**Hand-over after visit: electrode roll transport, battery cell plant**

The customer moves heavy electrode rolls between coating, pressing and slitting machines with manual trucks. Rolls get dented and people work too close to them. They want a driverless cantilever roll carrier: a vehicle that carries one roll on a shaft held at one end, drives to a machine and passes the roll onto the machine's own free-ended shaft, or takes one off it.

**The roll**
- Up to 600 kg, 700 mm diameter, 700 mm wide.
- Core bore 152.4 mm (6 inch), core wall 15 mm. Nothing may touch the coating.

**The machines**
- Shaft centres lie 900 to 1,500 mm above the floor.
- Up to 40 mm of sideways parking error must be taken out before the roll crosses.

**The building**
- The aisle in front of the machines is 2.2 m wide; the loaded vehicle must turn on the spot in it.
- Gates are 1.4 m wide and 2.4 m high.
- Smooth indoor floors, slopes up to 3 %, fine electrode dust in the air.
- Travel at 0.8 m/s or more.

**Power and mass**
- 48 V, 8 hours on a charge.
- Own mass 900 kg.
- The charging dock has two contacts 90 mm apart, 510 mm above the floor, reaching out 150 mm. It presses with 350 N.

**People**
- Staff walk in the same aisles. ISO 3691-4 applies.
- Someone may lean on the rear of the vehicle with 500 N.

**Business**
- 150 vehicles a year.
- Works cost, bought parts included, should stay under 45,000 euros. The customer compares us with a manual truck plus an operator, so a dearer vehicle won't sell.

Processes and suppliers are open.

---

**What the roll asks of the vehicle**

The roll weighs 600 × 9.81 = 5.9 kN and hangs on a shaft that must fit a 152.4 mm bore. There are two load cases. In travel, the load sits near the middle of the shaft. During transfer it can rest almost wholly on the tip. The second case sizes the structure.

**Roll over the chassis, not ahead of it**

A fork-truck layout, with the roll ahead of the wheels, needs a counterweight. Even with a 1.4 m chassis it is 2.2 m long, so its corners can't turn in the aisle. I put a tower at the rear and let the boom reach forward over a low deck.

- A 700 mm roll, carried as far out as it will sit, has its centre 514 mm ahead of the vehicle's middle; the foremost castor is at 629 mm.
- The empty vehicle is estimated at 1,010 kg, centred 120 mm behind the middle. The laden centre is then (600 × 514 − 1,010 × 120) / 1,610 = 116 mm ahead of it.
- At its lowest the boom axis is 865 mm high and the deck 455 mm. A 700 mm roll clears the deck screws by about 55 mm.

**Moving sideways in a 2.2 m aisle**

Facing a machine, the 1,786 mm long vehicle has 0.41 m to spare. Two fixed differential wheels would have to shuffle back and forth to move sideways. Two steered drive wheels, turning ±100°, move the vehicle in any direction.

Six twin-wheel castors, rated at 800 kg each, carry most of the weight. Each drive wheel is pressed down by four springs: 4 × 445 N + 41 kg × 9.81 = 2.2 kN. It floats 8 mm each way on four posts.

- Traction: slope and 2 % rolling resistance ask 1,610 × 9.81 × 0.05 = 790 N. The wheels give 2 × 68 N m / 0.1 m = 1,360 N.
- Parking brakes: 2 × 2.5 N m × 30 / 0.1 m = 1,500 N, against 474 N on 3 %.
- Steering: 1.27 N m × 25 × 5, less losses, gives 140 N m. The tyre is centred on the steering axis, so only scrub resists; I estimate 25 N m.

**The last 40 mm**

A cross slide between lift and boom would move less mass, but it pushes the roll about 60 mm further forward and adds a joint to the boom's sag. I shift the whole tower instead, ±50 mm on two size 30 rails 400 mm apart.

With the roll at the tip, the front rail carries 5.9 × (970 + 400) / 400 = 20 kN on two blocks, before the tower's weight. A 400 W servo on a 25 × 5 ball screw gives 1.4 kN. Moving 1,140 kg across a 3 % slope takes 340 N plus seal drag.

**Lifting without oil**

A hydraulic lift can leak beside open electrode. A 40 × 10 ball screw hangs in tension from a shelf between two columns.

- Payload, carriage and pusher are 824 kg, or 8.1 kN. The 1.5 kW servo through 5:1 gives 12.5 kN at 100 mm/s.
- The load puts 8,100 N × 0.010 m / 2π = 12.9 N m on the screw. The motor brake holds 8 × 5 = 40 N m.
- Four size 45 blocks stand in rows 560 mm apart. With the roll at the tip, each takes 5.9 × 1,155 / 560 / 2 = 6.1 kN from it.
- The columns are 200 × 100 × 4 tube. The same case bends them with 5.9 kN × 1.18 m = 6.9 kN m, about 28 MPa.

**A boom that fits inside the core**

A solid 150 mm steel bar would weigh over 140 kg and leave no room for a pusher. I weld two 20 mm cheeks and an 18 mm floor, all S355, into an open channel 92 mm wide and 104 mm high, deepening to 142 mm at the root.

Just ahead of the deep root, the full roll at the tip gives 5.9 kN × 0.818 m = 4.8 kN m. On the cheeks alone (W = 72,000 mm³) that is about 70 MPa. Eight M12 screws and two dowels hold the boom to a 32 mm lift plate.

Two rows of 24 ball units carry the core within a 150 mm envelope. With a 700 mm roll at its foremost place, 42 balls lie under it; spread evenly, each takes about 160 N of its 490 N. As the core leaves the boom, its weight would collect on the last pair at about 3.3 kN each, so a crowned steel roller in the tip takes over.

**Pushing on the core's end wall**

The ball screw and rail lie inside the channel, and the carriage reaches out through its open top. A round-edged pad between radii 78 and 85 mm presses on the core's end wall, which ends at 91.2 mm. A square pad 92 mm high would reach 101 mm at its corners, 10 mm into the coating. Once the roll has left the tip, the boom can spring up by its sag and pitch, 4.3 mm. The core hangs 0.3 mm below the pad's centre, so the pad then reaches 85 + 4.3 + 0.3 = 89.6 mm. The stroke is 865 mm and ends 2 mm past the nose's switch edge. The drive gives 2.7 kN, far more than the balls need; the motor is the steering and shift size, but encoder, brake and shaft make three versions to stock.

For travel a pin rises at the tip and covers 14 mm of the core's 15 mm wall. The pusher closes behind the roll and holds it there.

**Making 150 a year within the cost**

Castings would need patterns for every large piece. The cost aim favours laser-cut, sawn and folded steel, welded into chassis, tower and boom. Seats for posts, blocks, rails and bearings are milled after welding, so weld distortion doesn't reach them. This asks for open access for the cutter, hence the notches in the side walls above the beam posts.

- Covers are 1.5 and 2 mm sheet.
- Gears are hobbed from 42CrMo4; guide posts, bushes and pins are turned.
- Bearing housings and motor plates are aluminium.
- Only the button and stop cups are moulded.

Motors, reducers, screws, rails, castors, battery, sensors and most electronics are bought.

**People and dust**

Four safety scanners see all round. Switch strips run along all four sides of the skirt, with gaps at its corners and one in each long side, and another rings the nose. Near the machine the scanner fields must be narrow, so speed drops to 0.05 m/s. With 0.1 s reaction the vehicle stops in 5 + 1.3 = 6.3 mm; the nose edge yields 11 mm. Bellows close the tower's front, and its side vents have slotted guards and filter mats.

**Cables that follow five motions**

Each traction cable rises through the hollow steering bearing into a free bow over 700 mm long, which takes the twist. Slack loops feed the tower, three hanging loops the lift carriage, and an energy chain the pusher. Leads to the nose run in covered ducts under the boom's floor.

**Building and reaching it**

The chassis gets castors, drive units, battery and electronics, then the shift rails, skirts and deck. The tower frame is set on its blocks and fitted with screw and rails. The boom is built aside and bolted on with the lift plate. The tower's covers and the power box come last. Castors and drive wheels come off from below. Removing the whole rear drive unit means lifting the tower off by two eye bolts, which is the price of the compact layout.

**Check against the brief**

- Roll of 600 kg: to be tested. The stresses above are low, but not every weld and screw is worked out, and the balls may not share the load evenly.
- Passing a roll to a machine: reach met, the pad ends its stroke 2 mm beyond the nose. The crossing is to be tested, as the lift must follow a tip that rises about 4.3 mm. Taking one off: missed, unless the machine pushes it across, because the pusher can't pull. It needs a catch that grips the core inside its bore and draws it back; whether the machine's shaft leaves it space in there must be asked, and room beside the tip roller worked out.
- Roll size: met; 775 mm between pad and pin, and 55 mm over the deck.
- Core: met; 150 mm envelope in 152.4 mm.
- Coating untouched: not shown. The pad reaches 89.6 mm from the core's axis, and the core wall ends at 91.2 mm; the pin stays 1 mm short of the coating. But sag and pitch are estimates, and errors of height and side at the machine's shaft come on top. They must be worked out, and the pad's outer radius cut to suit.
- Shaft heights: met, 865 to 1,565 mm.
- Sideways error: met, ±50 mm.
- Turning: met, 1.96 m circle at the skirt corners, with the tower centred and the pusher behind the roll.
- Gates: met, 1,255 mm wide with the tower fully shifted, 2,112 mm high.
- Slope and speed: met by calculation, 1.0 m/s, if the tyres find a friction of 790 / 4,400 = 0.18 on dusty floor, which a trial must show.
- Dust: to be tested. Air can still enter the tower through the open chassis floor, past the mats; that way must be closed or filtered.
- 48 V: met. 8 hours: missed by estimate. 4.8 kWh at about 620 W lasts 7.7 h. It takes a 130 Ah battery: 48 × 130 × 0.8 / 620 = 8.05 h with a fifth lost to age, for about 14 kg more and a bigger bay, which the front drive unit and the side wall now hem in. That is no reserve, so the draw must be measured before the size is fixed.
- Own mass: missed. I estimate 1,010 kg, 12 % over; tower and lift carriage make up half of it. With the larger battery 124 kg must come out, starting with windows in the 130 kg lift plate, closed with thin sheet against dust and hands; how much the tip's sag and the margin against a castor lifting allow has to be worked out, since this mass sits behind the middle and balances the roll.
- Dock: contact positions met, 77 mm inside the bumper. The 350 N push and the 500 N lean are to be tested.
- ISO 3691-4: to be assessed, with two hazards open. The aisle leaves 0.41 m at a machine and 0.12 m each side in a turn, and a gate 0.09 m each side with the tower centred, all under the 0.5 m escape width, so the customer must be asked for marked hazard zones. And the roll's face stands 30 mm ahead of the front switch strip, which must reach further out.
- Cost: not costed, so 45,000 euros isn't shown; bought parts must be quoted and made ones priced at 150 a year. Welded and folded steel, standard rails and one small motor size serve it.

Two more weak spots remain. The laden tip sags an estimated 2.5 to 2.75 mm, plus 1.5 mm as the vehicle pitches; the docking camera and lift must correct this. Under braking, the estimated margin against a castor lifting is only 1.19. Both need trials. The spring brakes and the drives' braking must be weakened, for which 1,500 N against 474 N leaves room; by how much has to be worked out, with scanner fields to suit the longer stop.

The changes named here and in the check aren't yet in the model that follows, and hold up its release.

design.py (build123d, millimetres) builds the pieces and their assembly, and ends with product, the parts list, where each made piece names the folder of its shop programs. Its other words: bodies: what moves as one, the first standing still; joins: how the copies of a body hold; joints: a tree, each at 0 in the pose drawn; stops: copies that meet at the end of a range; loops: pins that close a linkage; couples: gears, screws, belts and cables; rolls: how it runs on the floor; springs: their two ends; cables: drawn only; order: each copy with the way it comes from, and how far; show: about six seconds of the product at work; along: threaded on before the wire is fixed; slings: cloth or cord fast to two bodies; carries: the load of its use; yearly: how many are made in a year; spec: the ratings, loads, sizes and flows of such a product; drives: what moves each axis; tools: tool points with their payload. Part 1 of 6:

FILE: design.py
"""Driverless cantilever roll carrier, 600 kg, for 6 inch cores. The boom points to -y."""

import math
from types import SimpleNamespace as Size

from build123d import *


YEARLY = 150
PAYLOAD = 600
APPROACH = 400  # the last stretch to the machine
CUT = Mode.SUBTRACT


def signed(*values):
    return [s * v for v in values for s in (-1, 1)]


def grid(firsts, seconds):
    return [(a, b) for a in firsts for b in seconds]


def row(count, pitch, middle=0):
    return [middle + (k - (count - 1) / 2) * pitch for k in range(count)]


def polar(radius, angle, about=(0, 0)):
    return about[0] + radius * math.cos(math.radians(angle)), about[1] + radius * math.sin(math.radians(angle))


def ring(circle, count, start=0, about=(0, 0)):
    return [polar(circle / 2, start + k * 360 / count, about) for k in range(count)]


def moved(spots, da, db):
    return [(a + da, b + db, *rest) for a, b, *rest in spots]


def opposite(spots):
    return [*spots, *[(-a, -b) for a, b in spots]]


# Metric fasteners
PITCH = {3: 0.5, 4: 0.7, 5: 0.8, 6: 1, 8: 1.25, 10: 1.5, 12: 1.75}
CLEAR = {3: 3.4, 4: 4.5, 5: 5.5, 6: 6.6, 8: 9, 10: 11, 12: 13.5}
WIDE = {4: 4.8, 5: 5.8, 6: 7}  # ISO 273 coarse
CAP_HEAD = {3: 5.5, 4: 7, 5: 8.5, 6: 10, 8: 13, 10: 16, 12: 18}
BUTTON_HEAD = {4: (7.6, 2.2), 5: (9.5, 2.75), 6: (10.5, 3.3)}
SUNK_HEAD = 2.24  # ISO 10642, in diameters
KEY = {3: 2.5, 4: 3, 5: 4, 6: 5, 8: 6, 10: 8, 12: 10}
DOWEL = Size(d=10, length=30, tight=9.98)
SMALL_DOWEL = Size(d=6, length=16, tight=5.98)
HEX_HEAD = {6: (10, 4)}
LOCK_NUT = {4: (7, 3.2, 5), 5: (8, 4.7, 6.2)}  # ISO 10511
STUD = Size(m=5, length=16)
CLINCH = Size(m=4, hole=5.4, shank=0.9, body=(7.9, 2))
GROMMET = Size(hole=20, bore=15, od=25, flange=2)
WASHER = Size(t=3, bore=6.4, large=36, small=22)
LEAD_IN = 0.5
SINK_M4 = 4.5
PANEL_HOLE = 22.3  # IEC 60947-5 panel hole for 22 mm controls

# Skirt
SHEET, SHEET_R = 2, 2
SKIRT_X, SKIRT_Y, SKIRT_R = 575, 814, 45
SKIRT_Z, SKIRT_TOP = 95, 248
SEAM_Y, SEAM = 566, 2
SEAM_SCREW, SKIRT_SCREW_Z = 27, 123
BAND_TOP, BAND_SCREW_Z, BAND_RETURN = 290, 269, 140
BAND_STUDS = signed(340)
LEDGE_RIM = 22
LEDGE_SLOT_X, LEDGE_SLOTS_Y = (498, 538), [(-100, 150), (240, 420)]
END_SLOT_X, END_SLOT_Y = 138, (756, 792)
SCAN_WINDOW = Size(w=136, z=(99, 161))
EYE = Size(x=402, z=195, w=50, h=22)
GRILLE = Size(x=-253, z=153, hole=5.2, rings=((22, 6), (50, 10), (80, 12)))
BUMPER = Size(t=20, h=15, r=5, end=940, front=(-748, -118), rear=(-44, 671), feed=100, inset=10, hole=6)  # t: how far the strips stand proud

# Deck
DECK_X, DECK_Y, DECK_Z, DECK_R = 488, 740, 455, 10
PANEL_Z, DECK_SEAM_X = 292, 454
NOTCH_X, NOTCH_Y, NOTCH_Z = 408, 660, 335
END_PANEL_SCREWS = grid(signed(385), (337, 389))
SIDE_PANEL_SCREWS = grid((-585, 506, 606), (337, 389))
DECK_JOINTS = (-46, 59)
LID_NOTCHES = Size(deep=26, front=[(-66, -58), (-44, -20)], rear=[(-385, -341), (-179, -149)])
DECK_RIB = Size(x=435, w=40, h=20, wall=2, r=4, y=(-540, -350, -190, -70))
DECK_SIDE_SCREWS = grid(signed(452), signed(20, 80, 330, 620))
DECK_END_SCREWS = grid((-330, 0, 330), signed(704))
BAY_OPENING = Size(x=425, y=582)
POWER_SLOT = Size(x=280, y=(648, 684), r=8, lining=1.5, lap=3)
POWER_BOX = Size(x=478, y=640, top=747, lip=32, back=22)
BOX_FOOT = Size(t=3, r=3, y=(608, 736), top=563, lap=10, play=1)
BOX_SCREWS = [(x, y) for x, y in DECK_SIDE_SCREWS + DECK_END_SCREWS if y > BOX_FOOT.y[0]]
LID_SCREWS = [(x, POWER_BOX.y + 21) for x in (-420, 0, 420)]
LID_REAR_SCREWS = grid(signed(POWER_BOX.x - 12), [BOX_FOOT.top + 12])

# Chassis
CHASSIS_Z, CHASSIS_T = 140, 10
FLOOR_Z = CHASSIS_Z + CHASSIS_T
WALL, WALL_R, WALL_FLANGE = 6, 8, 50
WALL_X, WALL_Y, WALL_TOP = DECK_X - SHEET, DECK_Y - SHEET, DECK_Z - SHEET
WALL_STEP, WALL_SETBACK = 245, 5
WELD_LAND = 8
CORNER_R = 20
SIDE_WINDOWS = Size(y=[(-470, -180), (-90, 90), (180, 470)], z=(200, 400))
END_WINDOWS = Size(x=300, z=[(212, 300), (330, 410)], mullion=80)
SCANNER_BAY = Size(w=100, deep=14, top=200, r=6)
CROSS_WALL = Size(y=-130, top=420, x=[(-430, -130), (-90, 90), (130, 430)], z=(180, 385))
FLOOR_WINDOWS = [((-370, -190), (-500, -220)), ((70, 360), (180, 520))]
SKIRT_BRACKET = Size(t=6, r=8, w=92, x=494, ear=530, low=106)
RAIL_Y = (130, 530)
BEAM = Size(w=40, h=90, x=473, shoulder=3, screws=signed(428, 462), dowels=signed(445), slot=13, notch=76)
POST = Size(w=70, thread=24, relief=10, step=(6, 2))

# Castors and drive units
CASTORS = [(-186, -629), (436, 293), *grid((310, -436), (-360, 640))]  # the four toward the corners
CASTOR_TRAILS = (1, 1, -1, -1, -1, 1)  # the way along x that each wheel trails
CASTOR = Size(d=100, tread=40, gap=24, trail=36, axle=20, race=84, plate=(90, 150, 7), holes=grid(signed(32), signed(65)))
CASTOR_RIB = Size(x=CASTORS[2][0], t=12, h=60)
DRIVES_AT = [(50, -395), (-250, 395)]
DRIVE_WELL = 380
WHEEL = Size(d=200, w=65, rim=176, hollow=150, web=10.5, pilot=(25, 6), holes=ring(45, 6))
STEER_RANGE = 100
SPRING_TRAVEL = (-8, 8)  # droop and rise from a level floor
MODULE, GEAR_TEETH, PINION_TEETH, BACKLASH = 2.5, 90, 18, 0.12
PINION_AT = (0, MODULE * (GEAR_TEETH + PINION_TEETH) / 2)
GEAR = Size(z=226, t=16, boss=110, rise=2, spigot=5, play=0.02, bore=64, mouth=2, stop=98)
PINION = Size(z=GEAR.z - 1, t=18, hub=34, length=34, screw=26)
SLEW = Size(z=GEAR.z + GEAR.t + GEAR.rise, bore=80, od=165, b=22, pitch=124, sink=5.4, inner=ring(97, 10), outer=ring(148, 10))
LEG = Size(x=-63, t=25, top=170, boss=66, notch=(48, 21), screws=signed(45, 70))
LEG_SCREWS = [(LEG.x + LEG.t / 2, y) for y in LEG.screws]
GUARD = Size(z=GEAR.z - LEG.notch[1], t=3, w=42, r=45, top=300, clip=293, screws=grid([LEG.x + LEG.t / 2], signed(14)))
DRIVE_PLATE = Size(w=270, l=430, t=15, seat=3, play=0.15, bore=130, r=25, clamps=grid(signed(115), signed(70)))
DRIVE_PLATE_Z = SLEW.z + SLEW.b - DRIVE_PLATE.seat
DRIVE_TOP = DRIVE_PLATE_Z + DRIVE_PLATE.t
STEER_STOPS = [polar(GEAR.stop, a) for a in signed(STEER_RANGE + 9)]
GUIDES = grid(signed(110), signed(190))
BUSH = Size(od=28, tight=0.04, relief=0.2, flange=42, t=4, below=85, above=45)
LINER = Size(bore=20, od=23, length=20, lead_in=1, sunk=1)  # ISO 3547
SPRING = Size(wire=5, outer=40, coils=10, free=115, fitted=85)
GUIDE = Size(base=32, d=19.9, thread=18, seat=3, play=0.1)
GUIDE_FOOT = FLOOR_Z - GUIDE.seat
GUIDE_SEATS = [spot for at in DRIVES_AT for spot in moved(GUIDES, *at)]
GUIDE_SHOULDER = DRIVE_TOP - BUSH.below + SPRING_TRAVEL[0]
GUIDE_TOP = DRIVE_TOP + BUSH.t + SPRING.fitted
CAP = Size(d=44, t=6, play=0.2, skirt=GUIDE_TOP - DRIVE_TOP - BUSH.above - SPRING_TRAVEL[1])

# Bought drives and guides, to their catalogue sizes
SMALL_SERVO = Size(frame=60, length=95, flange=8, pilot=50, circle=70, m=5, shaft=14, reach=30, rotor=(32, 66))
BRAKED_SERVO = Size(**vars(SMALL_SERVO) | {"length": 130})
FLAT_SERVO = Size(frame=110, length=90, flange=10, pilot=95, circle=130, m=8, shaft=19, reach=35, rotor=(76, 48))
LIFT_SERVO = Size(frame=110, length=215, flange=10, pilot=95, circle=130, m=8, shaft=19, reach=35, rotor=(62, 130))
SOCKET = Size(d=16, h=10, back=20)
HUB_REDUCER = Size(motor=FLAT_SERVO, d=90, length=22, nose=(90, 77), room=70, journal=56, out=(63, 8), m=6, holes=ring(108, 8, 22.5), ratio=30)
STEER_REDUCER = Size(motor=SMALL_SERVO, d=60, length=68, nose=(40, 3), room=42, journal=20, out=(16, 49), m=5, holes=ring(52, 4, 45), ratio=25)
LIFT_REDUCER = Size(motor=LIFT_SERVO, d=90, length=110, nose=(60, 3), room=64, journal=35, out=(22, 40), m=6, holes=ring(76, 4, 45), ratio=5)
SHAFT_KEY = Size(w=5, to=10, play=0.3, length=28)  # DIN 6885 A 5 x 5
LIFT_KEYS = {19: Size(w=6, h=6, to=12), 22: Size(w=6, h=6, to=13.5), 25: Size(w=8, h=7, to=15.5)}  # DIN 6885 A, by the shaft
LIFT_RAIL = Size(size=45, length=1480, w=45, h=38, holes=row(14, 105), m=12, sink=17, top=60, gap=9.5, block=(171, 120, 86, 22),
    pattern=grid(signed(40), signed(50)), tap=12)
SHIFT_RAIL = Size(size=30, length=830, w=28, h=26, holes=row(10, 80), m=8, sink=12, top=42, gap=6, block=(97, 90, 58, 16),
    pattern=grid(signed(26), signed(36)), tap=10)
PUSH_RAIL = Size(size=15, length=992, w=15, h=15, holes=row(17, 60), m=4, sink=5.3, top=28, gap=4.3, block=(61, 34, 34, 5),
    pattern=grid(signed(13), signed(13)), tap=4)
LIFT_SCREW = Size(d=40, lead=10, length=890, journal=(30, 72), drive=(25, 38), free=(25, 21), collar=32, nut=(63, 120), flange=(93, 70, 14), m=8,
    holes=[polar(39, a) for a in signed(15, 45, 135, 165)])
SHIFT_SCREW = Size(d=25, lead=5, length=180, journal=(20, 53), drive=(17, 25), free=(20, 16), collar=24, nut=(40, 51), flange=(62, 48, 10), m=6,
    holes=[polar(25.5, a) for a in (0, 180, *signed(45, 135))])
PUSH_SCREW = Size(d=16, lead=5, length=954, journal=(12, 36), drive=(10, 29), free=(10, 11), collar=14, nut=(28, 50), flange=(48, 40, 10), m=5,
    holes=[polar(19, a) for a in (0, 180, *signed(45, 135))])
LIFT_SUPPORT = Size(screw=LIFT_SCREW, pilot=(75, 20), flange=(117, 117, 26), race=52, m=10, holes=ring(95, 4, 45))
PUSH_SUPPORT = Size(screw=PUSH_SCREW, pilot=(36, 17), flange=(54, 44, 10), race=22, m=4, holes=ring(44, 4, 45))
SHIFT_SUPPORT = Size(screw=SHIFT_SCREW, w=88, h=60, centre=34, length=35, race=36, sink=8.5, holes=signed(35))
LIFT_COUPLING = Size(d=55, length=70, grip=30, bores=(LIFT_SCREW.drive[0], LIFT_REDUCER.out[0]))
SHIFT_COUPLING = Size(d=40, length=50, grip=18, bores=(SHIFT_SCREW.drive[0], SMALL_SERVO.shaft))
LIFT_BEARING, SHIFT_BEARING, PUSH_BEARING = Size(d=25, od=52, b=15, race=33.6), Size(d=20, od=42, b=12, race=27), Size(d=10, od=26, b=8, race=15.1)
BEARING_TIGHT = 0.01
CIRCLIP = {10: Size(t=1, groove=9.6, slot=1.1, back=1.8, lug=3.3, eye=1.5, gap=2.4, grams=0.4),  # DIN 471
           20: Size(t=1.2, groove=19, slot=1.3, back=2.6, lug=4, eye=2, gap=3.6, grams=1.3),
           25: Size(t=1.2, groove=23.9, slot=1.3, back=3, lug=4.4, eye=2, gap=4.2, grams=1.8)}
BELT = Size(pitch=5, w=15, teeth=(22, 44), centres=141.42, count=90, back=1.17, land=0.57, tooth=((0.6, 1.9), (1.2, 1.4), (1.5, 0)))  # HTD 5M
PULLEY = Size(face=17, rim=1, groove=(3.25, 2.16), flat=1)

# Tower skin
SKIN, SKIN_R, TOWER_R = 1.5, 1.5, 8
TOWER_X, TOWER_FRONT, TOWER_REAR = 485, 60, 587
TOWER_Z, TOWER_TOP = 470, 1996.5
TOWER_SEAM_X, STRIP_X, TRIM_X = 470, 447, 405
TRIM_Z, FASCIA_Z, TRIM_DEPTH = 463, 1976, 110
RIB_Z, RIB_SCREWS_Y = (522, 1197, 1871), (150, 460, 561)
TRIM_STUD_X, STRIP_STUD_X, REAR_SCREW_X = 428, 458, 440
BUTTON_CUP = Size(y=208, z=1526, w=120, h=340, r=59, depth=16, holes=row(4, 70))
STOP_CUP = Size(y=470, z=1445, w=112, h=160, r=13, depth=30, holes=[0])
CUP_RIM, CUP_LIP, CUP_WALL = 6, 2.5, 3
CUP_DRAFT = 2  # the walls lean in for the mould
STOP_HEAD = 54
CONTROL = Size(d=22, depth=42, button=(30, 10), stop=(40, 6), socket=(30, 8), nut=(27, 5))
PORT = Size(y=470, z=1583, w=64, h=52, t=4)
LIGHT = Size(y=310, z=1837, w=260, h=55, t=4, lead=100)
VENT = Size(y=(207, 403), z=727, w=62, h=190, lap=9, t=6)
VENT_GUARD = Size(w=86, h=250, slot=(56, 5), slots=row(23, 8), studs=signed(115))  # ISO 13857: no finger passes a slot of 5
VENT_STUDS = [(y, VENT.z + dz) for y in VENT.y for dz in VENT_GUARD.studs]
ARM = Size(y=312, z=1951, out=125, w=90, h=40, wall=6, r=9, root=14, bracket=grid((26, 56), [0]), screws=grid(signed(24), [20]), post=12)
CURTAIN = Size(t=3, r=3, w=50, x=5, reach=66, drop=58, axis=32)  # the scanner lies on its side, and sweeps an upright plane along the tower
SILL = Size(x=398, z=457, depth=50, screws=grid((-200, 0, 200), [88]))
HATCH = Size(w=330, y=(362, 510), screws=grid(signed(152), (395, 492)))
ROOF_SCREWS = [*grid((-385, 0, 385), [110]), *grid(signed(336), [540])]
LIFTING_BOSS = Size(d=55, t=5, m=12, hole=64, at=grid(signed(350), [280]))
HEIGHT = 2112
PEDESTAL = Size(t=3, r=3, y=370, w=72, reach=100, flare=((60, 0), (60, 12), (24, 30), (18, 92)), screws=grid(signed(20), [310]))
NAV_CAMERA = Size(w=150, y=(262, 394), t=12, lead=386)
RADIO = Size(at=(-55, 470), d=68, h=41, thread=50, below=34, nut=(60, 9), hole=50.5, well=74)  # behind the pedestal
FAN = Size(x=0, z=1650, frame=120, t=25, holes=grid(signed(52.5), signed(52.5)),
    slots=[(dz, 2 * round(math.sqrt(54 ** 2 - dz ** 2))) for dz in row(8, 13)], slot=7)
LEAD_HOLE = 14

# Tower frame
SHIFT_RANGE, SHIFT_BLOCK_X = 50, 300
FOOT = Size(z=461, t=20, x=400, y=(66, 580), windows=((70, 240), (232, 520)), sunk=2, seat=(110, SHIFT_RAIL.block[1] + 0.4), r=6)
FOOT_TOP = FOOT.z + FOOT.t
BEAM_TOP = FOOT.z + FOOT.sunk - SHIFT_RAIL.top
BEAM_Z = BEAM_TOP - BEAM.h
HEAD = Size(t=8, x=420, y=(100, 580), well=((-100, 100), (215, 520)), windows=((170, 245), (215, 520)))
HEAD_Z = TOWER_TOP - SKIN - HEAD.t
COLUMN = Size(x=316, y=236, w=100, deep=200, wall=4, r=8)
COLUMN_REAR = COLUMN.y + COLUMN.deep
PAD = Size(w=60, t=15, shoulder=3, length=1490)
RAIL_MIDDLE = (FOOT_TOP + HEAD_Z) / 2
TIE = Size(y=366, w=60, h=100, wall=8, r=16)  # the lift hangs in front of it, and its wall keeps the screw's bearing square
SHELF = Size(z=1400, t=20, x=85, y=269, slot=34, play=0.1)
SHELF_TOP = SHELF.z + SHELF.t
GUSSET = Size(x=352, t=10, foot=138, rise=420, toe=20)
FRONT_GUSSET = Size(foot=94, lap=24, rise=160, top=10, knee=(50, 34), r=10, toe=24)  # its toe passes under the lower guide block
RIB = Size(t=6, r=8, drop=24, flange=40, x=412, w=56, setback=28)
SHIFT_AT = Size(y=RAIL_Y[0] + BEAM.w / 2 + SHIFT_SUPPORT.centre, z=BEAM_TOP - BEAM.h / 2, shoulder=120, motor=242, nut=46)
SHIFT_PLATE = Size(t=16, w=88, h=68, screws=signed(37))
SHIFT_PLATES_X = (SHIFT_AT.motor - SHIFT_PLATE.t, SHIFT_AT.shoulder - SHIFT_SCREW.length - SHIFT_PLATE.t)
SHIFT_NUT = Size(t=36, w=56, below=36, play=0.5, screws=grid(signed(10), signed(18)))
SHIFT_NUT_SCREWS = moved(SHIFT_NUT.screws, SHIFT_AT.nut - SHIFT_NUT.t / 2, SHIFT_AT.y)
SHIFT_BLOCKS = [(x, y) for y in RAIL_Y for x in signed(SHIFT_BLOCK_X)]
FOOT_SCREWS = [spot for at in SHIFT_BLOCKS for spot in moved(SHIFT_RAIL.pattern, *at)]
LIFT_Y = 315
LANTERN = Size(od=156, thread=24, bore=117.1, h=143, web=12, screws=grid(signed(66), signed(18)), port=24, ports=(75, 117))
HOUSING = Size(od=66, h=29, seat=20, relief=45, flange=94, t=10, screws=ring(80, 4, 45))
LOWER_BUFFER = Size(d=50, h=50, m=10, stud=28, at=grid(signed(180), [165]))
UPPER_BUFFER = Size(d=30, h=30, m=8, stud=20, at=grid(signed(180), [153]))
SWITCH = Size(l=40, w=16, t=21, sink=8, holes=signed(12))  # it senses with its front
SHIFT_SWITCH = Size(l=40, w=18, t=12, sink=4, holes=SWITCH.holes)  # it senses with its upper edge, under the guide block's body
# The switches see a guide block's steel body, which is shorter than the block by its plastic end caps
LIFT_SWITCHES = [(COLUMN.x - 38, z) for z in (549, 1941)]  # they see the guide blocks just past the range
TRAVEL_SWITCH = (LIFT_SWITCHES[0][0], 670)  # it sees the lower guide block up to a lift of 100
SHIFT_SWITCHES = [(x, BEAM_TOP - 5) for x in signed(211)]
ELECTRIC_PANEL = Size(x=340, z=(600, 1280), screws=grid(signed(COLUMN.x), (620, 940, 1260)))

# Lift carriage
LIFT_RANGE = (-20, 680)
PLATE = Size(y=137, t=32, x=390, z=915, h=714, hole=(-58, 652), d=60, r=6, sink=13, clamps=[(-129, 776), (205, 1125)])  # t
PLATE_BACK = PLATE.y + PLATE.t
RAIL_SEAT = COLUMN.y - PAD.t
BLOCK_SEAT = RAIL_SEAT - LIFT_RAIL.top
LIFT_SEAT = (LIFT_RAIL.block[1] + 2 * PLATE.r, LIFT_RAIL.block[0] + 2 * PLATE.r)
LIFT_BLOCKS = grid(signed(COLUMN.x), row(2, 560, PLATE.z))
PLATE_SCREWS = [(x + across, z + along) for x, z in LIFT_BLOCKS for along, across in LIFT_RAIL.pattern]
NUT_SHELF = Size(z=600, t=20, x=62, end=358, seat=96, sunk=1, play=0.5)
NUT_BACK = Size(t=16, x=100, z=(588, 736), screws=[*grid(signed(82), (605, 725)), *grid(signed(30), [725])])
NUT_WEB = Size(t=10, x=50, rise=110, toe=12)
BELLOWS = Size(x=403, folds=(20, 18), deep=26, cloth=0.25, end=1, upper=72, lower=110)
BAR = Size(x=385, past=4, lap=16, screws=(-210, 0, 210), inset=7)
PLATE_BOTTOM, PLATE_TOP = row(2, PLATE.h, PLATE.z)
BAR_SCREWS = grid(BAR.screws, (PLATE_TOP - BAR.inset, PLATE_BOTTOM + BAR.inset))
UPPER_BELLOWS, LOWER_BELLOWS = (PLATE_TOP - BAR.lap + SHEET, TOWER_TOP - SKIN), (FOOT_TOP, PLATE_BOTTOM - BAR.past)
CHAIN_BOX = Size(x=(178, 292), y=62, z=(1085, 1255), wing=24)
CHAIN_BOX_SCREWS = grid((CHAIN_BOX.x[0] - 14, CHAIN_BOX.x[1] + 14), (1105, 1195))
CHAIN = Size(x=235, w=86, h=42, pitch=60, wall=4, pin=12, bar=(24, 4), bend=57, back=25, bottom=527, runs=(8, 7), foot=(98, 40),
    fixed=grid(signed(42), (142, 162)), moving=grid(signed(42), (62, 82)))
CHAIN_COVER = Size(w=112, z=(925, 1114), r=4, lip=26, slant=45)
CHAIN_LEAD, PLUG_HOLES = (CHAIN.x - 13, 1180), Size(chain=18, boom=16)  # they pass an M12 plug, and an M8 plug beside a lead

# Boom: balls and tip roller are held to 150, so that they pass a 6 inch (152.4) core
AXIS_Z, ENVELOPE = 885, 150
BOOM = Size(w=92, cheek=20, top=932, edge=2.5, bevel=5, tip=-891, floor=852, floor_t=18, shoulder=2, groove=10, fork=-858)
CHEEK_X, CHANNEL = (BOOM.w - BOOM.cheek) / 2, BOOM.w - 2 * BOOM.cheek
BOOM_UNDERSIDE = [(PLATE.y, 790), (66, 790, 20), (-22, 828, 20), (BOOM.tip, 828)]
BOOM_TAPER = [(-680, 828), (-700, 836, 20), (-790, 836), (-835, 853, 20), (BOOM.tip, 853)]
BOOM_SCREWS = grid(signed(CHEEK_X), (806, 864, 891, 918))
BOOM_DOWELS = grid(signed(CHEEK_X), [835])
BOOM_BOTTOM = BOOM.floor - BOOM.floor_t
DUCT = Size(x=13, w=14, deep=6, lanes=(17, -10, -17), cover=46, screws=row(6, 180))  # lanes of camera, tip stop and nose edge
DUCT_Z = BOOM_BOTTOM + DUCT.deep / 2
BALL_STRIP = Size(x=32, w=22, t=12, y=-440, length=720, balls=row(24, 30), screws=signed(120, 330), knock_out=5)
STRIP_SCREWS = grid([CHEEK_X - BALL_STRIP.x], BALL_STRIP.screws)
BALL_UNIT = Size(d=16, tight=0.08, h=12, seat=9, ball=11, top=17.2)
NOSE = Size(d=146, t=15, taper=(10, 15), back=2, flat=67, ring=110, bore=88, out=28, drop=11, sill=-28, screws=grid(signed(CHEEK_X), (40, -19)))
NOSE_EDGE = Size(h=18, r=4, hole=6, lead=polar((NOSE.ring + NOSE.bore) / 4, -110, (0, -NOSE.drop)))  # the front of the ring is a switch edge
CAMERA = Size(w=50, h=36, deep=32, drop=8, screws=grid(signed(17), [-2]), lead=(DUCT.lanes[0], -15))
TIP = Size(y=(-890, -802), z=892, top=952, ears=(88, 12), play=0.3, sink=6.5, bearing=16, screws=grid(signed(CHEEK_X), (-866, -814)),
    dowels=grid(signed(CHEEK_X), [-829]))
ROLLER = Size(y=-840, d=36, w=28, crown=76, lead_in=0.3, slot=(29, 39, 4), axle=(9.97, 50), screws=signed(20),
    bush=Size(bore=10, od=12, length=12, lead_in=0.6, sunk=1))
ROLLER_Z = AXIS_Z + (ENVELOPE - ROLLER.d) / 2
STOP = Size(y=-874, d=20, play=0.06, z=(897, 956), stroke=18, thread=10)
ACTUATOR = Size(w=28, h=59, ears=48, t=4, rod=8, holes=grid(signed(19), [0]))

# Pusher
PUSH_STROKE = 865  # it takes the pad just past the nose
PUSHER = Size(y=-74, t=10, x=292, z=935, top=1145, chamfer=(100, 23), notch=(177, 1110), arch=(76, 988), sensor=(100, 963))
ROLL_SENSOR = Size(d=18, length=50, sunk=2, nut=(24, 4))  # M18 x 1
PUSHER_BACK = PUSHER.y + PUSHER.t
PUSHER_SLOTS = Size(x=-234, z=row(3, 60, 1027), length=78, w=18, tilt=15)
PUSHER_PAD = Size(y=(-89, -69), z=884, radii=(78, 85), half=30)  # it bears on the wall of a 6 inch core, also when the unladen boom springs up
PUSH_Z = 915
PUSH_RAIL_Y = PLATE.y - 2 - PUSH_RAIL.length / 2
PUSH_SHOULDER = PLATE_BACK - PUSH_SUPPORT.pilot[1]
SLED = Size(z=BOOM.floor + PUSH_RAIL.top, w=40, t=8, r=3, play=0.6, blocks=(39, 101), y=(12, 135), step=(66, 16), post=(95, 119), lap=950, top=1002,
    screws=(964, 989))
SLED_SCREWS = [[spot for spot in moved(PUSH_RAIL.pattern, 0, y) if spot[1] < SLED.post[0]] for y in SLED.blocks]
NECK = Size(t=12, z=(963, 1110), back=1016, knee=10, toe=976)
BELT_Y = PLATE_BACK + 38.5
PUSH_MOTOR = Size(x=-BELT.centres, y=PLATE_BACK + 60, t=8, w=104, h=116, posts=grid(signed(36), signed(46)), spacer=14, slot=12)
PUSH_POSTS = moved(PUSH_MOTOR.posts, PUSH_MOTOR.x, PUSH_Z)

# Cable diameters
POWER, BRANCH = 10, 8  # a core of 25 mm2 or flat twin of 10 mm2; flat twin of 4 mm2
MOTOR, TRACTION, HOIST = 10, 12, 15  # windings of 1.5, 2.5 and 6 mm2, with encoder and brake
TRUNK, DATA, WIRE = 6, 5, 4  # 24 V with bus; Ethernet or CAN; switch lead
LOOPS = [(MOTOR, -230), (TRUNK, 215), (TRUNK, 180)]  # diameter and x of those that hang from the tower tie to the lift plate
CLIP = Size(w=10, t=1.2, legs=2.6, screw=8, hole=4.4, z=(SHELF.z - TIE.h / 2, 900))
CLIP_SCREWS = [x + d / 2 + CLIP.screw for d, x in LOOPS]
BOOM_CLIPS = grid(row(3, 30, 100), [940])  # they keep the boom's leads on the back of the lift plate
BOOM_CLIP_SCREWS = moved(BOOM_CLIPS, DATA / 2 + CLIP.screw, 0)
TRACTION_OFF, TRACTION_TAIL = TRACTION / 2 + CLIP.t, TRACTION / 2 + CLIP.screw  # in its clip: the cable off the face, the screw beside the cable
TRACTION_CLIPS = [(450, CROSS_WALL.y, 320), (330, RAIL_Y[1] - BEAM.w / 2, 350)]  # on the cross wall and on the rear beam

# Sensors and electrics; cases are l x w x h, with screw ears and sockets
SCANNER = Size(w=80, body=50, head=76, h=86, m=5, holes=grid(signed(30), [0]))
LIDAR = Size(w=50, body=28, head=46, h=58, m=4, holes=grid(signed(18), [0]))
FLANK_AT, KEY_HOLE = (452, -210), 12
FLANK_SCREWS = [(FLANK_AT[0], FLANK_AT[1] + dy) for dy, _ in SCANNER.holes]
SCANNER_BRACKET = Size(unit=SCANNER, z=196, t=3, r=3, w=80, out=56, up=44, at=32, screws=grid(signed(18), [29]))
SENSOR_BRACKET = Size(unit=LIDAR, z=159, t=3, r=3, w=60, out=70, up=44, at=52, screws=grid(signed(18), [29]))
BRACKET_SCREWS = [spot for b, x in ((SCANNER_BRACKET, 0), (SENSOR_BRACKET, -EYE.x), (SENSOR_BRACKET, EYE.x)) for spot in moved(b.screws, x, b.z)]
DEPTH_CAMERA = Size(w=60, deep=40, h=48)
EAR = Size(t=4, out=16)
BATTERY = Size(at=(-285, -418), size=(270, 470, 220), ears=(-190, 190), m=8, sockets=grid((100, -45, 70), [195]), fins=0)
SERVO_DRIVE = Size(size=(80, 130, 55), ears=(-45, 45), m=4, sockets=[(-25, -45), (25, -45), (0, 45), (-25, -5), (25, -5), (-25, 20), (25, 20)], fins=5)
LIFT_DRIVE = Size(size=(120, 170, 60), ears=(-60, 60), m=4, sockets=[(-25, 60), (25, 60), (0, -60), (-25, 10), (25, 10)], fins=7)
BASE_DRIVES = [(x, -10) for x in (-372, -252, 132, 252, 372)]
HUB = Size(at=(-122, -10), size=(104, 170, 40), ears=(0,), m=4, sockets=grid(row(4, 25), row(7, 23)), fins=0)
READER = Size(at=(0, -10), size=(60, 60, 60), ears=(0,), m=4, sockets=[(0, 0)], fins=0, hole=50)
MONITOR = Size(at=(378, -240), size=(70, 110, 45), ears=(0,), m=4, sockets=[*grid(signed(22), (-32, 0)), (0, 32)], fins=0)
SPEAKER = Size(size=(80, 80, 60), ears=(-30,), m=4, sockets=[], fins=0)
FUSE = Size(at=(-300, -158), size=(90, 40, 30), ears=(0,), m=4, sockets=grid(signed(30), [0]), fins=0)
CONTROL_FUSE = Size(at=(-220, 610), size=(120, 40, 30), ears=(0,), m=4, sockets=grid(row(4, 28), [0]), fins=0)
RELAY = Size(at=(-80, 610), size=(60, 40, 30), ears=(0,), m=4, sockets=grid(row(3, 20), [0]), fins=0)
CONTACTOR = Size(at=((50, 702), (-70, 702)), size=(80, 60, 36), ears=(0,), m=4, sockets=[(-25, 12), (25, 12), (0, -16)], fins=0)
RESISTOR = Size(at=(40, 610), size=(70, 28, 16), ears=(0,), m=4, sockets=grid(signed(25), [0]), fins=0)
BUSBAR = Size(at=(275, 610), size=(300, 50, 26), ears=(0,), m=4, sockets=grid(row(12, 24), [0]), fins=0)
UPSTAND_Z = 510  # the row of what stands outside, on the power box's fixed back
CHARGER = Size(at=(0, UPSTAND_Z), size=(180, 70, 18), ears=(0,), m=4, sockets=[], fins=0, pads=grid(signed(45), [0]))
INLET = Size(at=(-380, UPSTAND_Z), size=(56, 44, 30), ears=(0,), m=4, sockets=[], fins=0, poles=grid(signed(8), [0]), hole=32)
ISOLATOR = Size(at=(-240, UPSTAND_Z), w=72, h=32, r=8, ear=8, holes=grid(signed(28), signed(28)), knob=(48, 6), grip=(12, 16), neck=(56, 6), hole=58,
    studs=grid(signed(15), [0]), m=10, stud=25, nut=(16, 8))
RELEASE_AT = (410, UPSTAND_Z)
LIFT_DRIVE_AT, PUSH_DRIVE_AT = (-40, 1160), (-210, 1160)
CONVERTER = Size(at=(-160, 720), size=(160, 100, 45), ears=(-30, 30), m=4, sockets=[(50, 25), (50, -25), (-50, -25)], fins=9)
CONTROLLER = Size(at=(135, 940), size=(220, 150, 55), ears=(-55, 55), m=4, sockets=grid(row(5, 40), signed(50)), fins=13)
SAFETY = Size(at=(-170, 920), size=(150, 110, 60), ears=(0,), m=4, sockets=grid(row(5, 28), signed(35)), fins=0)
JUNCTION = Size(at=(130, 1080), size=(110, 80, 36), ears=(0,), m=4, sockets=grid(row(3, 32), signed(20)), fins=0)
BOARD = Size(at=(170, 1170), size=(130, 90), t=1.6, lift=8, standoff=4.2, holes=grid(row(3, 60), signed(40)), r=3)
BOARD_PLUGS = {"supply": (-36, -37), "bus": (-18, -37), "buttons": (36, -37), "limits": (-30, 37), "outputs": (24, 37)}
PANEL_DEVICES = [(LIFT_DRIVE, LIFT_DRIVE_AT), (SERVO_DRIVE, PUSH_DRIVE_AT), (CONVERTER, CONVERTER.at), (CONTROLLER, CONTROLLER.at), (SAFETY, SAFETY.at)]
BOX_DEVICES = [*[(CONTACTOR, at) for at in CONTACTOR.at], *[(case, case.at) for case in (CONTROL_FUSE, RELAY, RESISTOR, BUSBAR)]]
FLOOR_DEVICES = [*[(SERVO_DRIVE, at) for at in BASE_DRIVES], (HUB, HUB.at), (READER, READER.at), (FUSE, FUSE.at), (MONITOR, MONITOR.at)]
UPSTAND_DEVICES = [(CHARGER, CHARGER.at), (INLET, INLET.at)]


def ears(case):
    """The screw holes of a case, about its middle."""
    return grid(signed(case.size[0] / 2 + EAR.out / 2), case.ears)


def ear_holes(devices):
    return [spot for case, at in devices for spot in moved(ears(case), *at)]


SPEAKER_SCREWS = [(GRILLE.x + x, GRILLE.z - dz) for x, dz in ears(SPEAKER)]


def chain_pins():
    """The pins of the hanging chain (y, z), from the carriage down, round and up to the pusher, and each link's heading."""
    rear, front = CHAIN_BOX.y + SHEET + CHAIN.h / 2, PUSHER_BACK + CHAIN.h / 2
    turn = math.degrees(math.asin(((rear - front) / CHAIN.pitch - 1) / 2))
    headings = [-90] * CHAIN.runs[0] + [-90 - turn, -180, turn - 270] + [-270] * CHAIN.runs[1]
    pins = [(rear, CHAIN.bottom + CHAIN.pitch * (CHAIN.runs[0] + math.cos(math.radians(turn))))]
    for heading in headings:
        pins.append(polar(CHAIN.pitch, heading, pins[-1]))
    return pins, headings


CHAIN_PINS, CHAIN_HEADINGS = chain_pins()
CHAIN_FIXED_SCREWS, CHAIN_MOVING_SCREWS = moved(CHAIN.fixed, CHAIN.x, CHAIN_PINS[0][1]), moved(CHAIN.moving, CHAIN.x, CHAIN_PINS[-1][1])


# Features. Each runs along an axis from a to b; its sketch takes the other two coordinates, in the order x, y, z.

WAYS = {"+x": (1, 0, 0), "-x": (-1, 0, 0), "+y": (0, 1, 0), "-y": (0, -1, 0), "+z": (0, 0, 1), "-z": (0, 0, -1)}


def across(axis, at):
    return {"x": Plane.YZ.offset(at), "y": Plane.XZ.offset(-at), "z": Plane.XY.offset(at)}[axis]


def outline(corners, r=0):
    """A polygon in the open sketch. A corner's third number is its radius; r rounds the others."""
    Polygon(*[c[:2] for c in corners], align=None)
    for a, b, *own in corners:
        if radius := own[0] if own else r:
            fillet(vertices().sort_by_distance((a, b, 0))[0], radius)


def prism(axis, a, b, corners, r=0, mode=Mode.ADD):
    with BuildSketch(across(axis, a)) as section:
        outline(corners, r)
    extrude(section.sketch, amount=b - a, dir=WAYS["+" + axis], mode=mode)


def block(axis, a, b, first, second, r=0, mode=Mode.ADD):
    prism(axis, a, b, [(first[0], second[0]), (first[1], second[0]), (first[1], second[1]), (first[0], second[1])], r, mode)


def bosses(axis, a, b, spots, d, mode=Mode.ADD):
    with BuildSketch(across(axis, a)) as section:
        with Locations(*spots):
            Circle(d / 2)
    extrude(section.sketch, amount=b - a, dir=WAYS["+" + axis], mode=mode)


def holes(axis, a, b, spots, d):
    bosses(axis, a, b, spots, d, CUT)


def blind_threads(axis, mouth, end, spots, m):
    """Tapped from mouth to end; the tap drill goes three pitches further."""
    holes(axis, mouth, end, spots, m)
    holes(axis, end, end + math.copysign(3 * PITCH[m], end - mouth), spots, round(m - PITCH[m] + 0.01, 1))


def countersunk(top, through, spots, m):
    """Clearance holes along z, sunk at 90 degrees."""
    with Locations(*[(*spot, top) for spot in spots]):
        CounterSinkHole(CLEAR[m] / 2, SUNK_HEAD * m / 2, through, 90)


def folded(axis, a, b, path, t, r):
    """Sheet folded along the path, with its thickness on the left and r inside each bend."""
    ways = [(Vector(q) - Vector(p)).normalized() for p, q in zip(path, path[1:])]
    near, far = [], []
    for point, before, after in zip(path, [ways[0], *ways], [*ways, ways[-1]]):
        turn = before.cross(after).Z
        radii = (0, 0) if abs(turn) < 1e-6 else (r + t, r) if turn > 0 else (r, r + t)
        other = Vector(point) + Vector(0, 0, 1).cross(before + after) * t / (1 + before.dot(after))
        near.append((*point, radii[0]))
        far.append((other.X, other.Y, radii[1]))
    prism(axis, a, b, near + far[::-1])


def turned(profile, mode=Mode.ADD):
    """Revolves the corners (radius, z) about z."""
    with BuildSketch(Plane.XZ) as section:
        outline(profile)
    revolve(section.sketch, Axis.Z, mode=mode)


def break_rims(axis, at, d, size=LEAD_IN):
    """A lead-in chamfer on the circles of that diameter that lie in one plane."""
    rims = [e for e in edges().filter_by(GeomType.CIRCLE) if abs(2 * e.radius - d) < 1e-3 and abs(e.arc_center.dot(Vector(WAYS["+" + axis])) - at) < 1e-3]
    chamfer(rims, size)


def span(size, middle=0):
    return middle - size / 2, middle + size / 2


def reflected(pair):
    return -pair[1], -pair[0]


def less(values, datum):
    return [v - datum for v in values]


def teeth(count, a, b):
    """Involute teeth of 20 degrees along z, the first on x."""
    pitch = MODULE * count / 2
    base, tip, root = pitch * math.cos(math.radians(20)), pitch + MODULE, pitch - 1.25 * MODULE
    involute = lambda r: math.degrees(math.tan(math.acos(base / r)) - math.acos(base / r))
    half = lambda r: math.degrees((math.pi * MODULE / 2 - BACKLASH) / (2 * pitch)) + involute(pitch) - involute(max(r, base))
    start = max(base, root)
    step = 360 / count
    with BuildSketch() as gap:
        with BuildLine():
            for middle, side in ((0, 1), (step, -1)):
                ThreePointArc(*[polar(r, middle + side * half(r)) for r in (start, (start + tip) / 2, tip)])
                if start > root:
                    Line(*[polar(r, middle + side * half(start)) for r in (root, start)])
            Polyline(polar(tip, half(tip)), polar(tip + MODULE, step / 2), polar(tip, step - half(tip)))
            ThreePointArc(*[polar(root, angle) for angle in (half(start), step / 2, step - half(start))])
        make_face()
    with BuildSketch(across("z", a)) as wheel:
        Circle(tip)
        with PolarLocations(0, count):
            add(gap.sketch, mode=CUT)
    extrude(wheel.sketch, amount=b - a)


ORIGIN = [(0, 0)]


# Chassis weldment

def make_chassis_plate():
    edge, ear, bay = WALL_X + WELD_LAND, span(SKIRT_BRACKET.w + 2 * WELD_LAND, SEAM_Y), SCANNER_BAY
    with BuildPart() as plate:
        block("z", 0, CHASSIS_T, signed(edge), signed(WALL_Y), WELD_LAND)
        for ys in (ear, reflected(ear)):
            block("z", 0, CHASSIS_T, signed(SKIRT_BRACKET.ear), ys, WELD_LAND)
        for y in signed(WALL_Y):
            block("z", 0, CHASSIS_T, span(bay.w), span(2 * bay.deep, y), bay.r, CUT)
        for xs, ys in FLOOR_WINDOWS:
            block("z", 0, CHASSIS_T, xs, ys, CORNER_R, CUT)
        holes("z", 0, CHASSIS_T, DRIVES_AT, DRIVE_WELL)
        holes("z", 0, CHASSIS_T, [READER.at], READER.hole)
        holes("z", 0, CHASSIS_T, GUIDE_SEATS, CLEAR[12])
        holes("z", CHASSIS_T - GUIDE.seat, CHASSIS_T, GUIDE_SEATS, GUIDE.base + GUIDE.play)
        holes("z", 0, CHASSIS_T, [spot for at in CASTORS for spot in moved(CASTOR.holes, *at)], 8)
        holes("z", 0, CHASSIS_T, ear_holes([(BATTERY, BATTERY.at)]), BATTERY.m)
        holes("z", 0, CHASSIS_T, ear_holes(FLOOR_DEVICES), 4)
        holes("z", 0, CHASSIS_T, opposite([FLANK_AT]), LEAD_HOLE)
        holes("z", 0, CHASSIS_T, opposite(FLANK_SCREWS), CLEAR[SCANNER.m])
    return plate.part


def make_side_wall():
    """Origin: foot of the outer face."""
    top = WALL_TOP - FLOOR_Z
    with BuildPart() as wall:
        folded("y", *signed(NOTCH_Y - WALL_SETBACK), [(0, 0), (0, top), (-WALL_FLANGE, top)], WALL, WALL_R)
        block("x", -WALL, 0, signed(WALL_Y), (0, WALL_STEP - FLOOR_Z))
        for y in signed(*RAIL_Y):  # the cutter for the posts, and then the rail beams, go down through these
            block("x", -WALL_FLANGE, 0, span(BEAM.notch, y), (top - WALL_R - 2 * WALL, top), mode=CUT)
        for ys in SIDE_WINDOWS.y:
            block("x", -WALL, 0, ys, less(SIDE_WINDOWS.z, FLOOR_Z), CORNER_R, CUT)
        holes("x", -WALL, 0, moved(SIDE_PANEL_SCREWS + grid(signed(*row(2, 2 * SEAM_SCREW, SEAM_Y)), [BAND_SCREW_Z]), 0, -FLOOR_Z), 6)
        holes("z", top - WALL, top, [(x - WALL_X, y) for x, y in DECK_SIDE_SCREWS if x > 0], 6)
        holes("z", top - WALL, top, moved(FLANK_SCREWS, -WALL_X, 0), KEY_HOLE)  # the flank scanner's screws, and their key, go down through these
    return wall.part


def make_end_wall():
    """Origin: foot of the outer face. The scanner hangs from the mullion, and reaches into the bay under it."""
    top, bay, (low, high) = WALL_TOP - FLOOR_Z, SCANNER_BAY, END_WINDOWS.z
    beside = (END_WINDOWS.mullion, END_WINDOWS.x)
    with BuildPart() as wall:
        folded("x", *signed(NOTCH_X - WALL_SETBACK), [(WALL_FLANGE, top), (0, top), (0, 0)], WALL, WALL_R)
        block("y", 0, WALL, signed(WALL_X - WALL), (0, WALL_STEP - FLOOR_Z))
        for xs, zs in ((beside, low), (reflected(beside), low), (signed(END_WINDOWS.x), high)):
            block("y", 0, WALL, xs, less(zs, FLOOR_Z), CORNER_R, CUT)
        block("y", 0, WALL, span(bay.w), signed(bay.top - FLOOR_Z), bay.r, CUT)
        holes("y", 0, WALL, moved(END_PANEL_SCREWS, 0, -FLOOR_Z), 6)
        holes("y", 0, WALL, grid(BAND_STUDS, [BAND_SCREW_Z - FLOOR_Z]), CLEAR[6])
        holes("y", 0, WALL, moved(BRACKET_SCREWS, 0, -FLOOR_Z), 5)
        holes("y", 0, WALL, moved(SPEAKER_SCREWS, 0, -FLOOR_Z), 4)
        holes("z", top - WALL, top, [(x, y + WALL_Y) for x, y in DECK_END_SCREWS if y < 0], 6)
    return wall.part


def make_cross_wall():
    with BuildPart() as wall:
        block("y", 0, WALL, signed(WALL_X - WALL), (0, CROSS_WALL.top - FLOOR_Z))
        for xs in CROSS_WALL.x:
            block("y", 0, WALL, xs, less(CROSS_WALL.z, FLOOR_Z), CORNER_R, CUT)
        holes("y", 0, WALL, moved([TRACTION_CLIPS[0][::2]], TRACTION_TAIL, -FLOOR_Z), 4)
    return wall.part


def make_castor_rib():
    """Origin: foot of the end at the cross wall. It carries the inner front castor's load to cross wall and end wall."""
    with BuildPart() as rib:
        block("y", WALL - WALL_Y - CROSS_WALL.y, 0, span(CASTOR_RIB.t), (0, CASTOR_RIB.h))
    return rib.part


def make_beam_post():
    """Origin: foot of the face that lies on the side wall. A step keeps the cutter off that wall."""
    top, own = BEAM_Z - FLOOR_Z, lambda xs: [(x - WALL_X + WALL, 0) for x in xs if x > 0]
    with BuildPart() as post:
        block("z", 0, top, (-POST.w, 0), span(BEAM.w))
        block("z", top, top + POST.step[1], (-POST.step[0], 0), span(BEAM.w))
        blind_threads("z", top, top - POST.thread, own(BEAM.screws), 12)
        holes("z", top, top - DOWEL.length / 2, own(BEAM.dowels), DOWEL.tight)
        holes("x", -POST.relief, 0, grid(signed(SEAM_Y - SEAM_SCREW - RAIL_Y[1]), [BAND_SCREW_Z - FLOOR_Z]), CLEAR[8])  # room for a skirt screw's tip
    return post.part


def make_skirt_bracket():
    """Origin: under the corner of the fold, which lies on the skirt."""
    b = SKIRT_BRACKET
    with BuildPart() as bracket:
        folded("y", *span(b.w), [(0, b.low - FLOOR_Z), (0, b.t), (b.x - SKIRT_X + SHEET, b.t)], b.t, b.r)
        holes("x", -b.t, 0, grid(signed(SEAM_SCREW), [SKIRT_SCREW_Z - FLOOR_Z]), 6)
    return bracket.part


def make_rail_beam():
    """Origin: middle of the rail's seat. The rail lies against the shoulder; a hole and a slot go over the posts' dowels."""
    (front, rear), deep = span(BEAM.w), DOWEL.length / 2 + 1
    with BuildPart() as beam:
        block("x", -BEAM.x, BEAM.x, (front, rear), (-BEAM.h, 0))
        block("x", -BEAM.x, BEAM.x, (SHIFT_RAIL.w / 2, rear), (0, BEAM.shoulder))
        holes("z", -BEAM.h, deep - BEAM.h, [(BEAM.dowels[0], 0)], DOWEL.d)
        with BuildSketch(across("z", -BEAM.h)):
            with Locations((BEAM.dowels[1], 0)):
                SlotOverall(BEAM.slot, DOWEL.d + 0.02)
        extrude(amount=deep, mode=CUT)
        blind_threads("z", 0, -18, grid(SHIFT_RAIL.holes, [0]), SHIFT_RAIL.m)
        holes("z", 0, -BEAM.h, grid(BEAM.screws, [0]), CLEAR[12])
        blind_threads("y", rear, rear - 21, grid([SHIFT_AT.shoulder + SHIFT_SUPPORT.length / 2], less(SHIFT_SUPPORT.holes, BEAM.h / 2)), 8)
        blind_threads("y", rear, rear - 14, grid(less(SHIFT_PLATES_X, -SHIFT_PLATE.t / 2), less(SHIFT_PLATE.screws, BEAM.h / 2)), 6)
        blind_threads("y", front, front + 9, [(x + dx, z - BEAM_TOP) for x, z in SHIFT_SWITCHES for dx in SHIFT_SWITCH.holes], 4)
        blind_threads("y", front, front + 9, moved([TRACTION_CLIPS[1][::2]], TRACTION_TAIL, -BEAM_TOP), 4)
    return beam.part


# Covers of the base

def make_side_skirt():
    """Origin: lower edge of the outer face. Tongues below it back the bumper strips."""
    ledge, band, b = SKIRT_TOP - SKIRT_Z, DECK_X - SKIRT_X - SHEET, BUMPER
    with BuildPart() as skirt:
        folded("y", *signed(SEAM_Y - SEAM / 2), [(0, 0), (0, ledge), (band + SHEET, ledge), (band + SHEET, BAND_TOP - SKIRT_Z)], SHEET, SHEET_R)
        for ys in ((SEAM / 2 - SEAM_Y, b.front[1]), (b.rear[0], SEAM_Y - SEAM / 2)):
            block("x", -SHEET, 0, ys, (-b.h, 0))
        holes("x", -SHEET, 0, grid((b.front[1] - b.inset, b.rear[0] + b.inset), [-b.h / 2]), b.hole)
        for ys in LEDGE_SLOTS_Y:
            block("z", ledge - SHEET, ledge, less(LEDGE_SLOT_X, SKIRT_X), ys, 8, CUT)
        holes("x", -SHEET, 0, grid(signed(SEAM_Y - SEAM_SCREW), [SKIRT_SCREW_Z - SKIRT_Z]), CLEAR[8])
        holes("x", band, band + SHEET, grid(signed(SEAM_Y - SEAM_SCREW), [BAND_SCREW_Z - SKIRT_Z]), CLEAR[8])
    return skirt.part


def make_end_skirt():
    """Origin: lower edge of the front face. Tongues below it back the bumper strips."""
    leg, b = SKIRT_Y - SEAM_Y - SEAM / 2, BUMPER
    with BuildPart() as skirt:
        folded("z", 0, SKIRT_TOP - SHEET - SKIRT_Z, [(-SKIRT_X, leg), (-SKIRT_X, 0), (SKIRT_X, 0), (SKIRT_X, leg)], SHEET, SKIRT_R - SHEET)
        block("y", 0, SHEET, span(b.end), (-b.h, 0))
        block("x", SKIRT_X - SHEET, SKIRT_X, (SKIRT_Y + b.front[0], leg), (-b.h, 0))
        block("x", -SKIRT_X, SHEET - SKIRT_X, (SKIRT_Y - b.rear[1], leg), (-b.h, 0))
        holes("y", 0, SHEET, grid((b.feed, b.end / 2 - b.inset), [-b.h / 2]), b.hole)
        holes("x", SKIRT_X - SHEET, SKIRT_X, [(SKIRT_Y + b.front[0] + b.inset, -b.h / 2)], b.hole)
        block("y", 0, SHEET, span(SCAN_WINDOW.w), less(SCAN_WINDOW.z, SKIRT_Z), 4, CUT)
        for x in signed(EYE.x):
            block("y", 0, SHEET, span(EYE.w, x), span(EYE.h, EYE.z - SKIRT_Z), 4, CUT)
        holes("y", 0, SHEET, [spot for circle, count in GRILLE.rings for spot in ring(circle, count, 90, (GRILLE.x, GRILLE.z - SKIRT_Z))], GRILLE.hole)
        holes("x", -SKIRT_X, SKIRT_X, [(SKIRT_Y - SEAM_Y - SEAM_SCREW, SKIRT_SCREW_Z - SKIRT_Z)], CLEAR[8])
    return skirt.part

def make_end_ledge():
    """Origin: underside, at the front edge. The corners stay open over the sensor bays."""
    leg, band, notch = SKIRT_Y - SEAM_Y - SEAM / 2, SKIRT_Y - DECK_Y, SKIRT_Y - NOTCH_Y
    root = band - SHEET_R - SHEET
    half = [(SKIRT_X, 0, SKIRT_R), (SKIRT_X, leg), (WALL_X, leg), (WALL_X, notch), (SKIRT_X - LEDGE_RIM, notch, 8),
        (SKIRT_X - LEDGE_RIM, LEDGE_RIM, SKIRT_R - LEDGE_RIM), (NOTCH_X, LEDGE_RIM, 8), (NOTCH_X, root)]
    with BuildPart() as ledge:
        prism("z", 0, SHEET, half + [(-x, *rest) for x, *rest in half[::-1]])
        folded("x", *signed(NOTCH_X), [(root, 0), (band + SHEET, 0), (band + SHEET, BAND_TOP - SKIRT_TOP + SHEET)], SHEET, SHEET_R)
        block("z", 0, SHEET, signed(END_SLOT_X), [SKIRT_Y - y for y in END_SLOT_Y], 8, CUT)
        holes("y", band, band + SHEET, grid(BAND_STUDS, [BAND_SCREW_Z - SKIRT_TOP + SHEET]), STUD.m)
    return ledge.part


def make_corner_band():
    """Origin: middle of the outer corner."""
    with BuildPart() as band:
        folded("z", *span(BAND_TOP - SKIRT_TOP), [(-BAND_RETURN, 0), (0, 0), (0, NOTCH_Y - SEAM_Y - SEAM / 2)], SHEET, SHEET_R)
        holes("x", -SHEET, 0, [(NOTCH_Y - SEAM_Y - SEAM_SCREW, 0)], CLEAR[8])
    return band.part


def make_deck_side_panel():
    """Origin: lower edge of the outer face."""
    wrap = DECK_SEAM_X + SEAM / 2 - DECK_X
    with BuildPart() as panel:
        folded("z", 0, DECK_Z - PANEL_Z, [(wrap, -DECK_Y), (0, -DECK_Y), (0, DECK_Y), (wrap, DECK_Y)], SHEET, DECK_R - SHEET)
        block("x", wrap, 0, (NOTCH_Y, DECK_Y), (0, NOTCH_Z - PANEL_Z), mode=CUT)
        holes("x", -SHEET, 0, moved(SIDE_PANEL_SCREWS, 0, -PANEL_Z), CLEAR[8])
    return panel.part


def make_deck_end_panel():
    """Origin: lower edge of the outer face."""
    edge = DECK_SEAM_X - SEAM / 2
    with BuildPart() as panel:
        block("y", 0, SHEET, signed(edge), (0, DECK_Z - PANEL_Z))
        block("y", 0, SHEET, (-edge, -NOTCH_X), (0, NOTCH_Z - PANEL_Z), mode=CUT)
        holes("y", 0, SHEET, moved(END_PANEL_SCREWS, 0, -PANEL_Z), CLEAR[8])
    return panel.part


def deck_sheet(front, rear):
    """A stretch of the deck's top, inside the panels. The deck's own corners are round."""
    x, r = WALL_X - LEAD_IN, lambda y: 0 if abs(y) < NOTCH_Y else DECK_R - SHEET
    prism("z", 0, SHEET, [(-x, front, r(front)), (x, front, r(front)), (x, rear, r(rear)), (-x, rear, r(rear))])
    holes("z", 0, SHEET, [spot for spot in DECK_SIDE_SCREWS + DECK_END_SCREWS if front < spot[1] < rear], WIDE[6])


def make_deck_cover():
    with BuildPart() as cover:
        deck_sheet(LEAD_IN - WALL_Y, DECK_JOINTS[0] - SEAM / 2)
    return cover.part


def make_deck_rib():
    """Origin: the face that lies under the cover."""
    b = DECK_RIB
    with BuildPart() as rib:
        block("x", -b.x, b.x, span(b.w), (-b.h, 0), b.r)
        block("x", -b.x, b.x, span(b.w - 2 * b.wall), (b.wall - b.h, -b.wall), b.r - b.wall, CUT)
    return rib.part


def make_drive_bay_lid():
    """It lifts out in front of the tower's sill, and bares the servo drives. A rib under it bears a person."""
    front, rear, n = DECK_JOINTS[0] + SEAM / 2, DECK_JOINTS[1] - SEAM / 2, LID_NOTCHES
    with BuildPart() as lid:
        deck_sheet(front, rear)
        for edge, notches in ((front, n.front), (rear, n.rear)):
            for xs in notches:
                block("z", 0, SHEET, xs, span(2 * n.deep, edge), 3, CUT)
    return lid.part


def make_bay_cover():
    with BuildPart() as cover:
        deck_sheet(DECK_JOINTS[1] + SEAM / 2, WALL_Y - LEAD_IN)
        block("z", 0, SHEET, signed(BAY_OPENING.x), (0, BAY_OPENING.y), 8, CUT)
        block("z", 0, SHEET, signed(POWER_SLOT.x), POWER_SLOT.y, POWER_SLOT.r, CUT)
    return cover.part
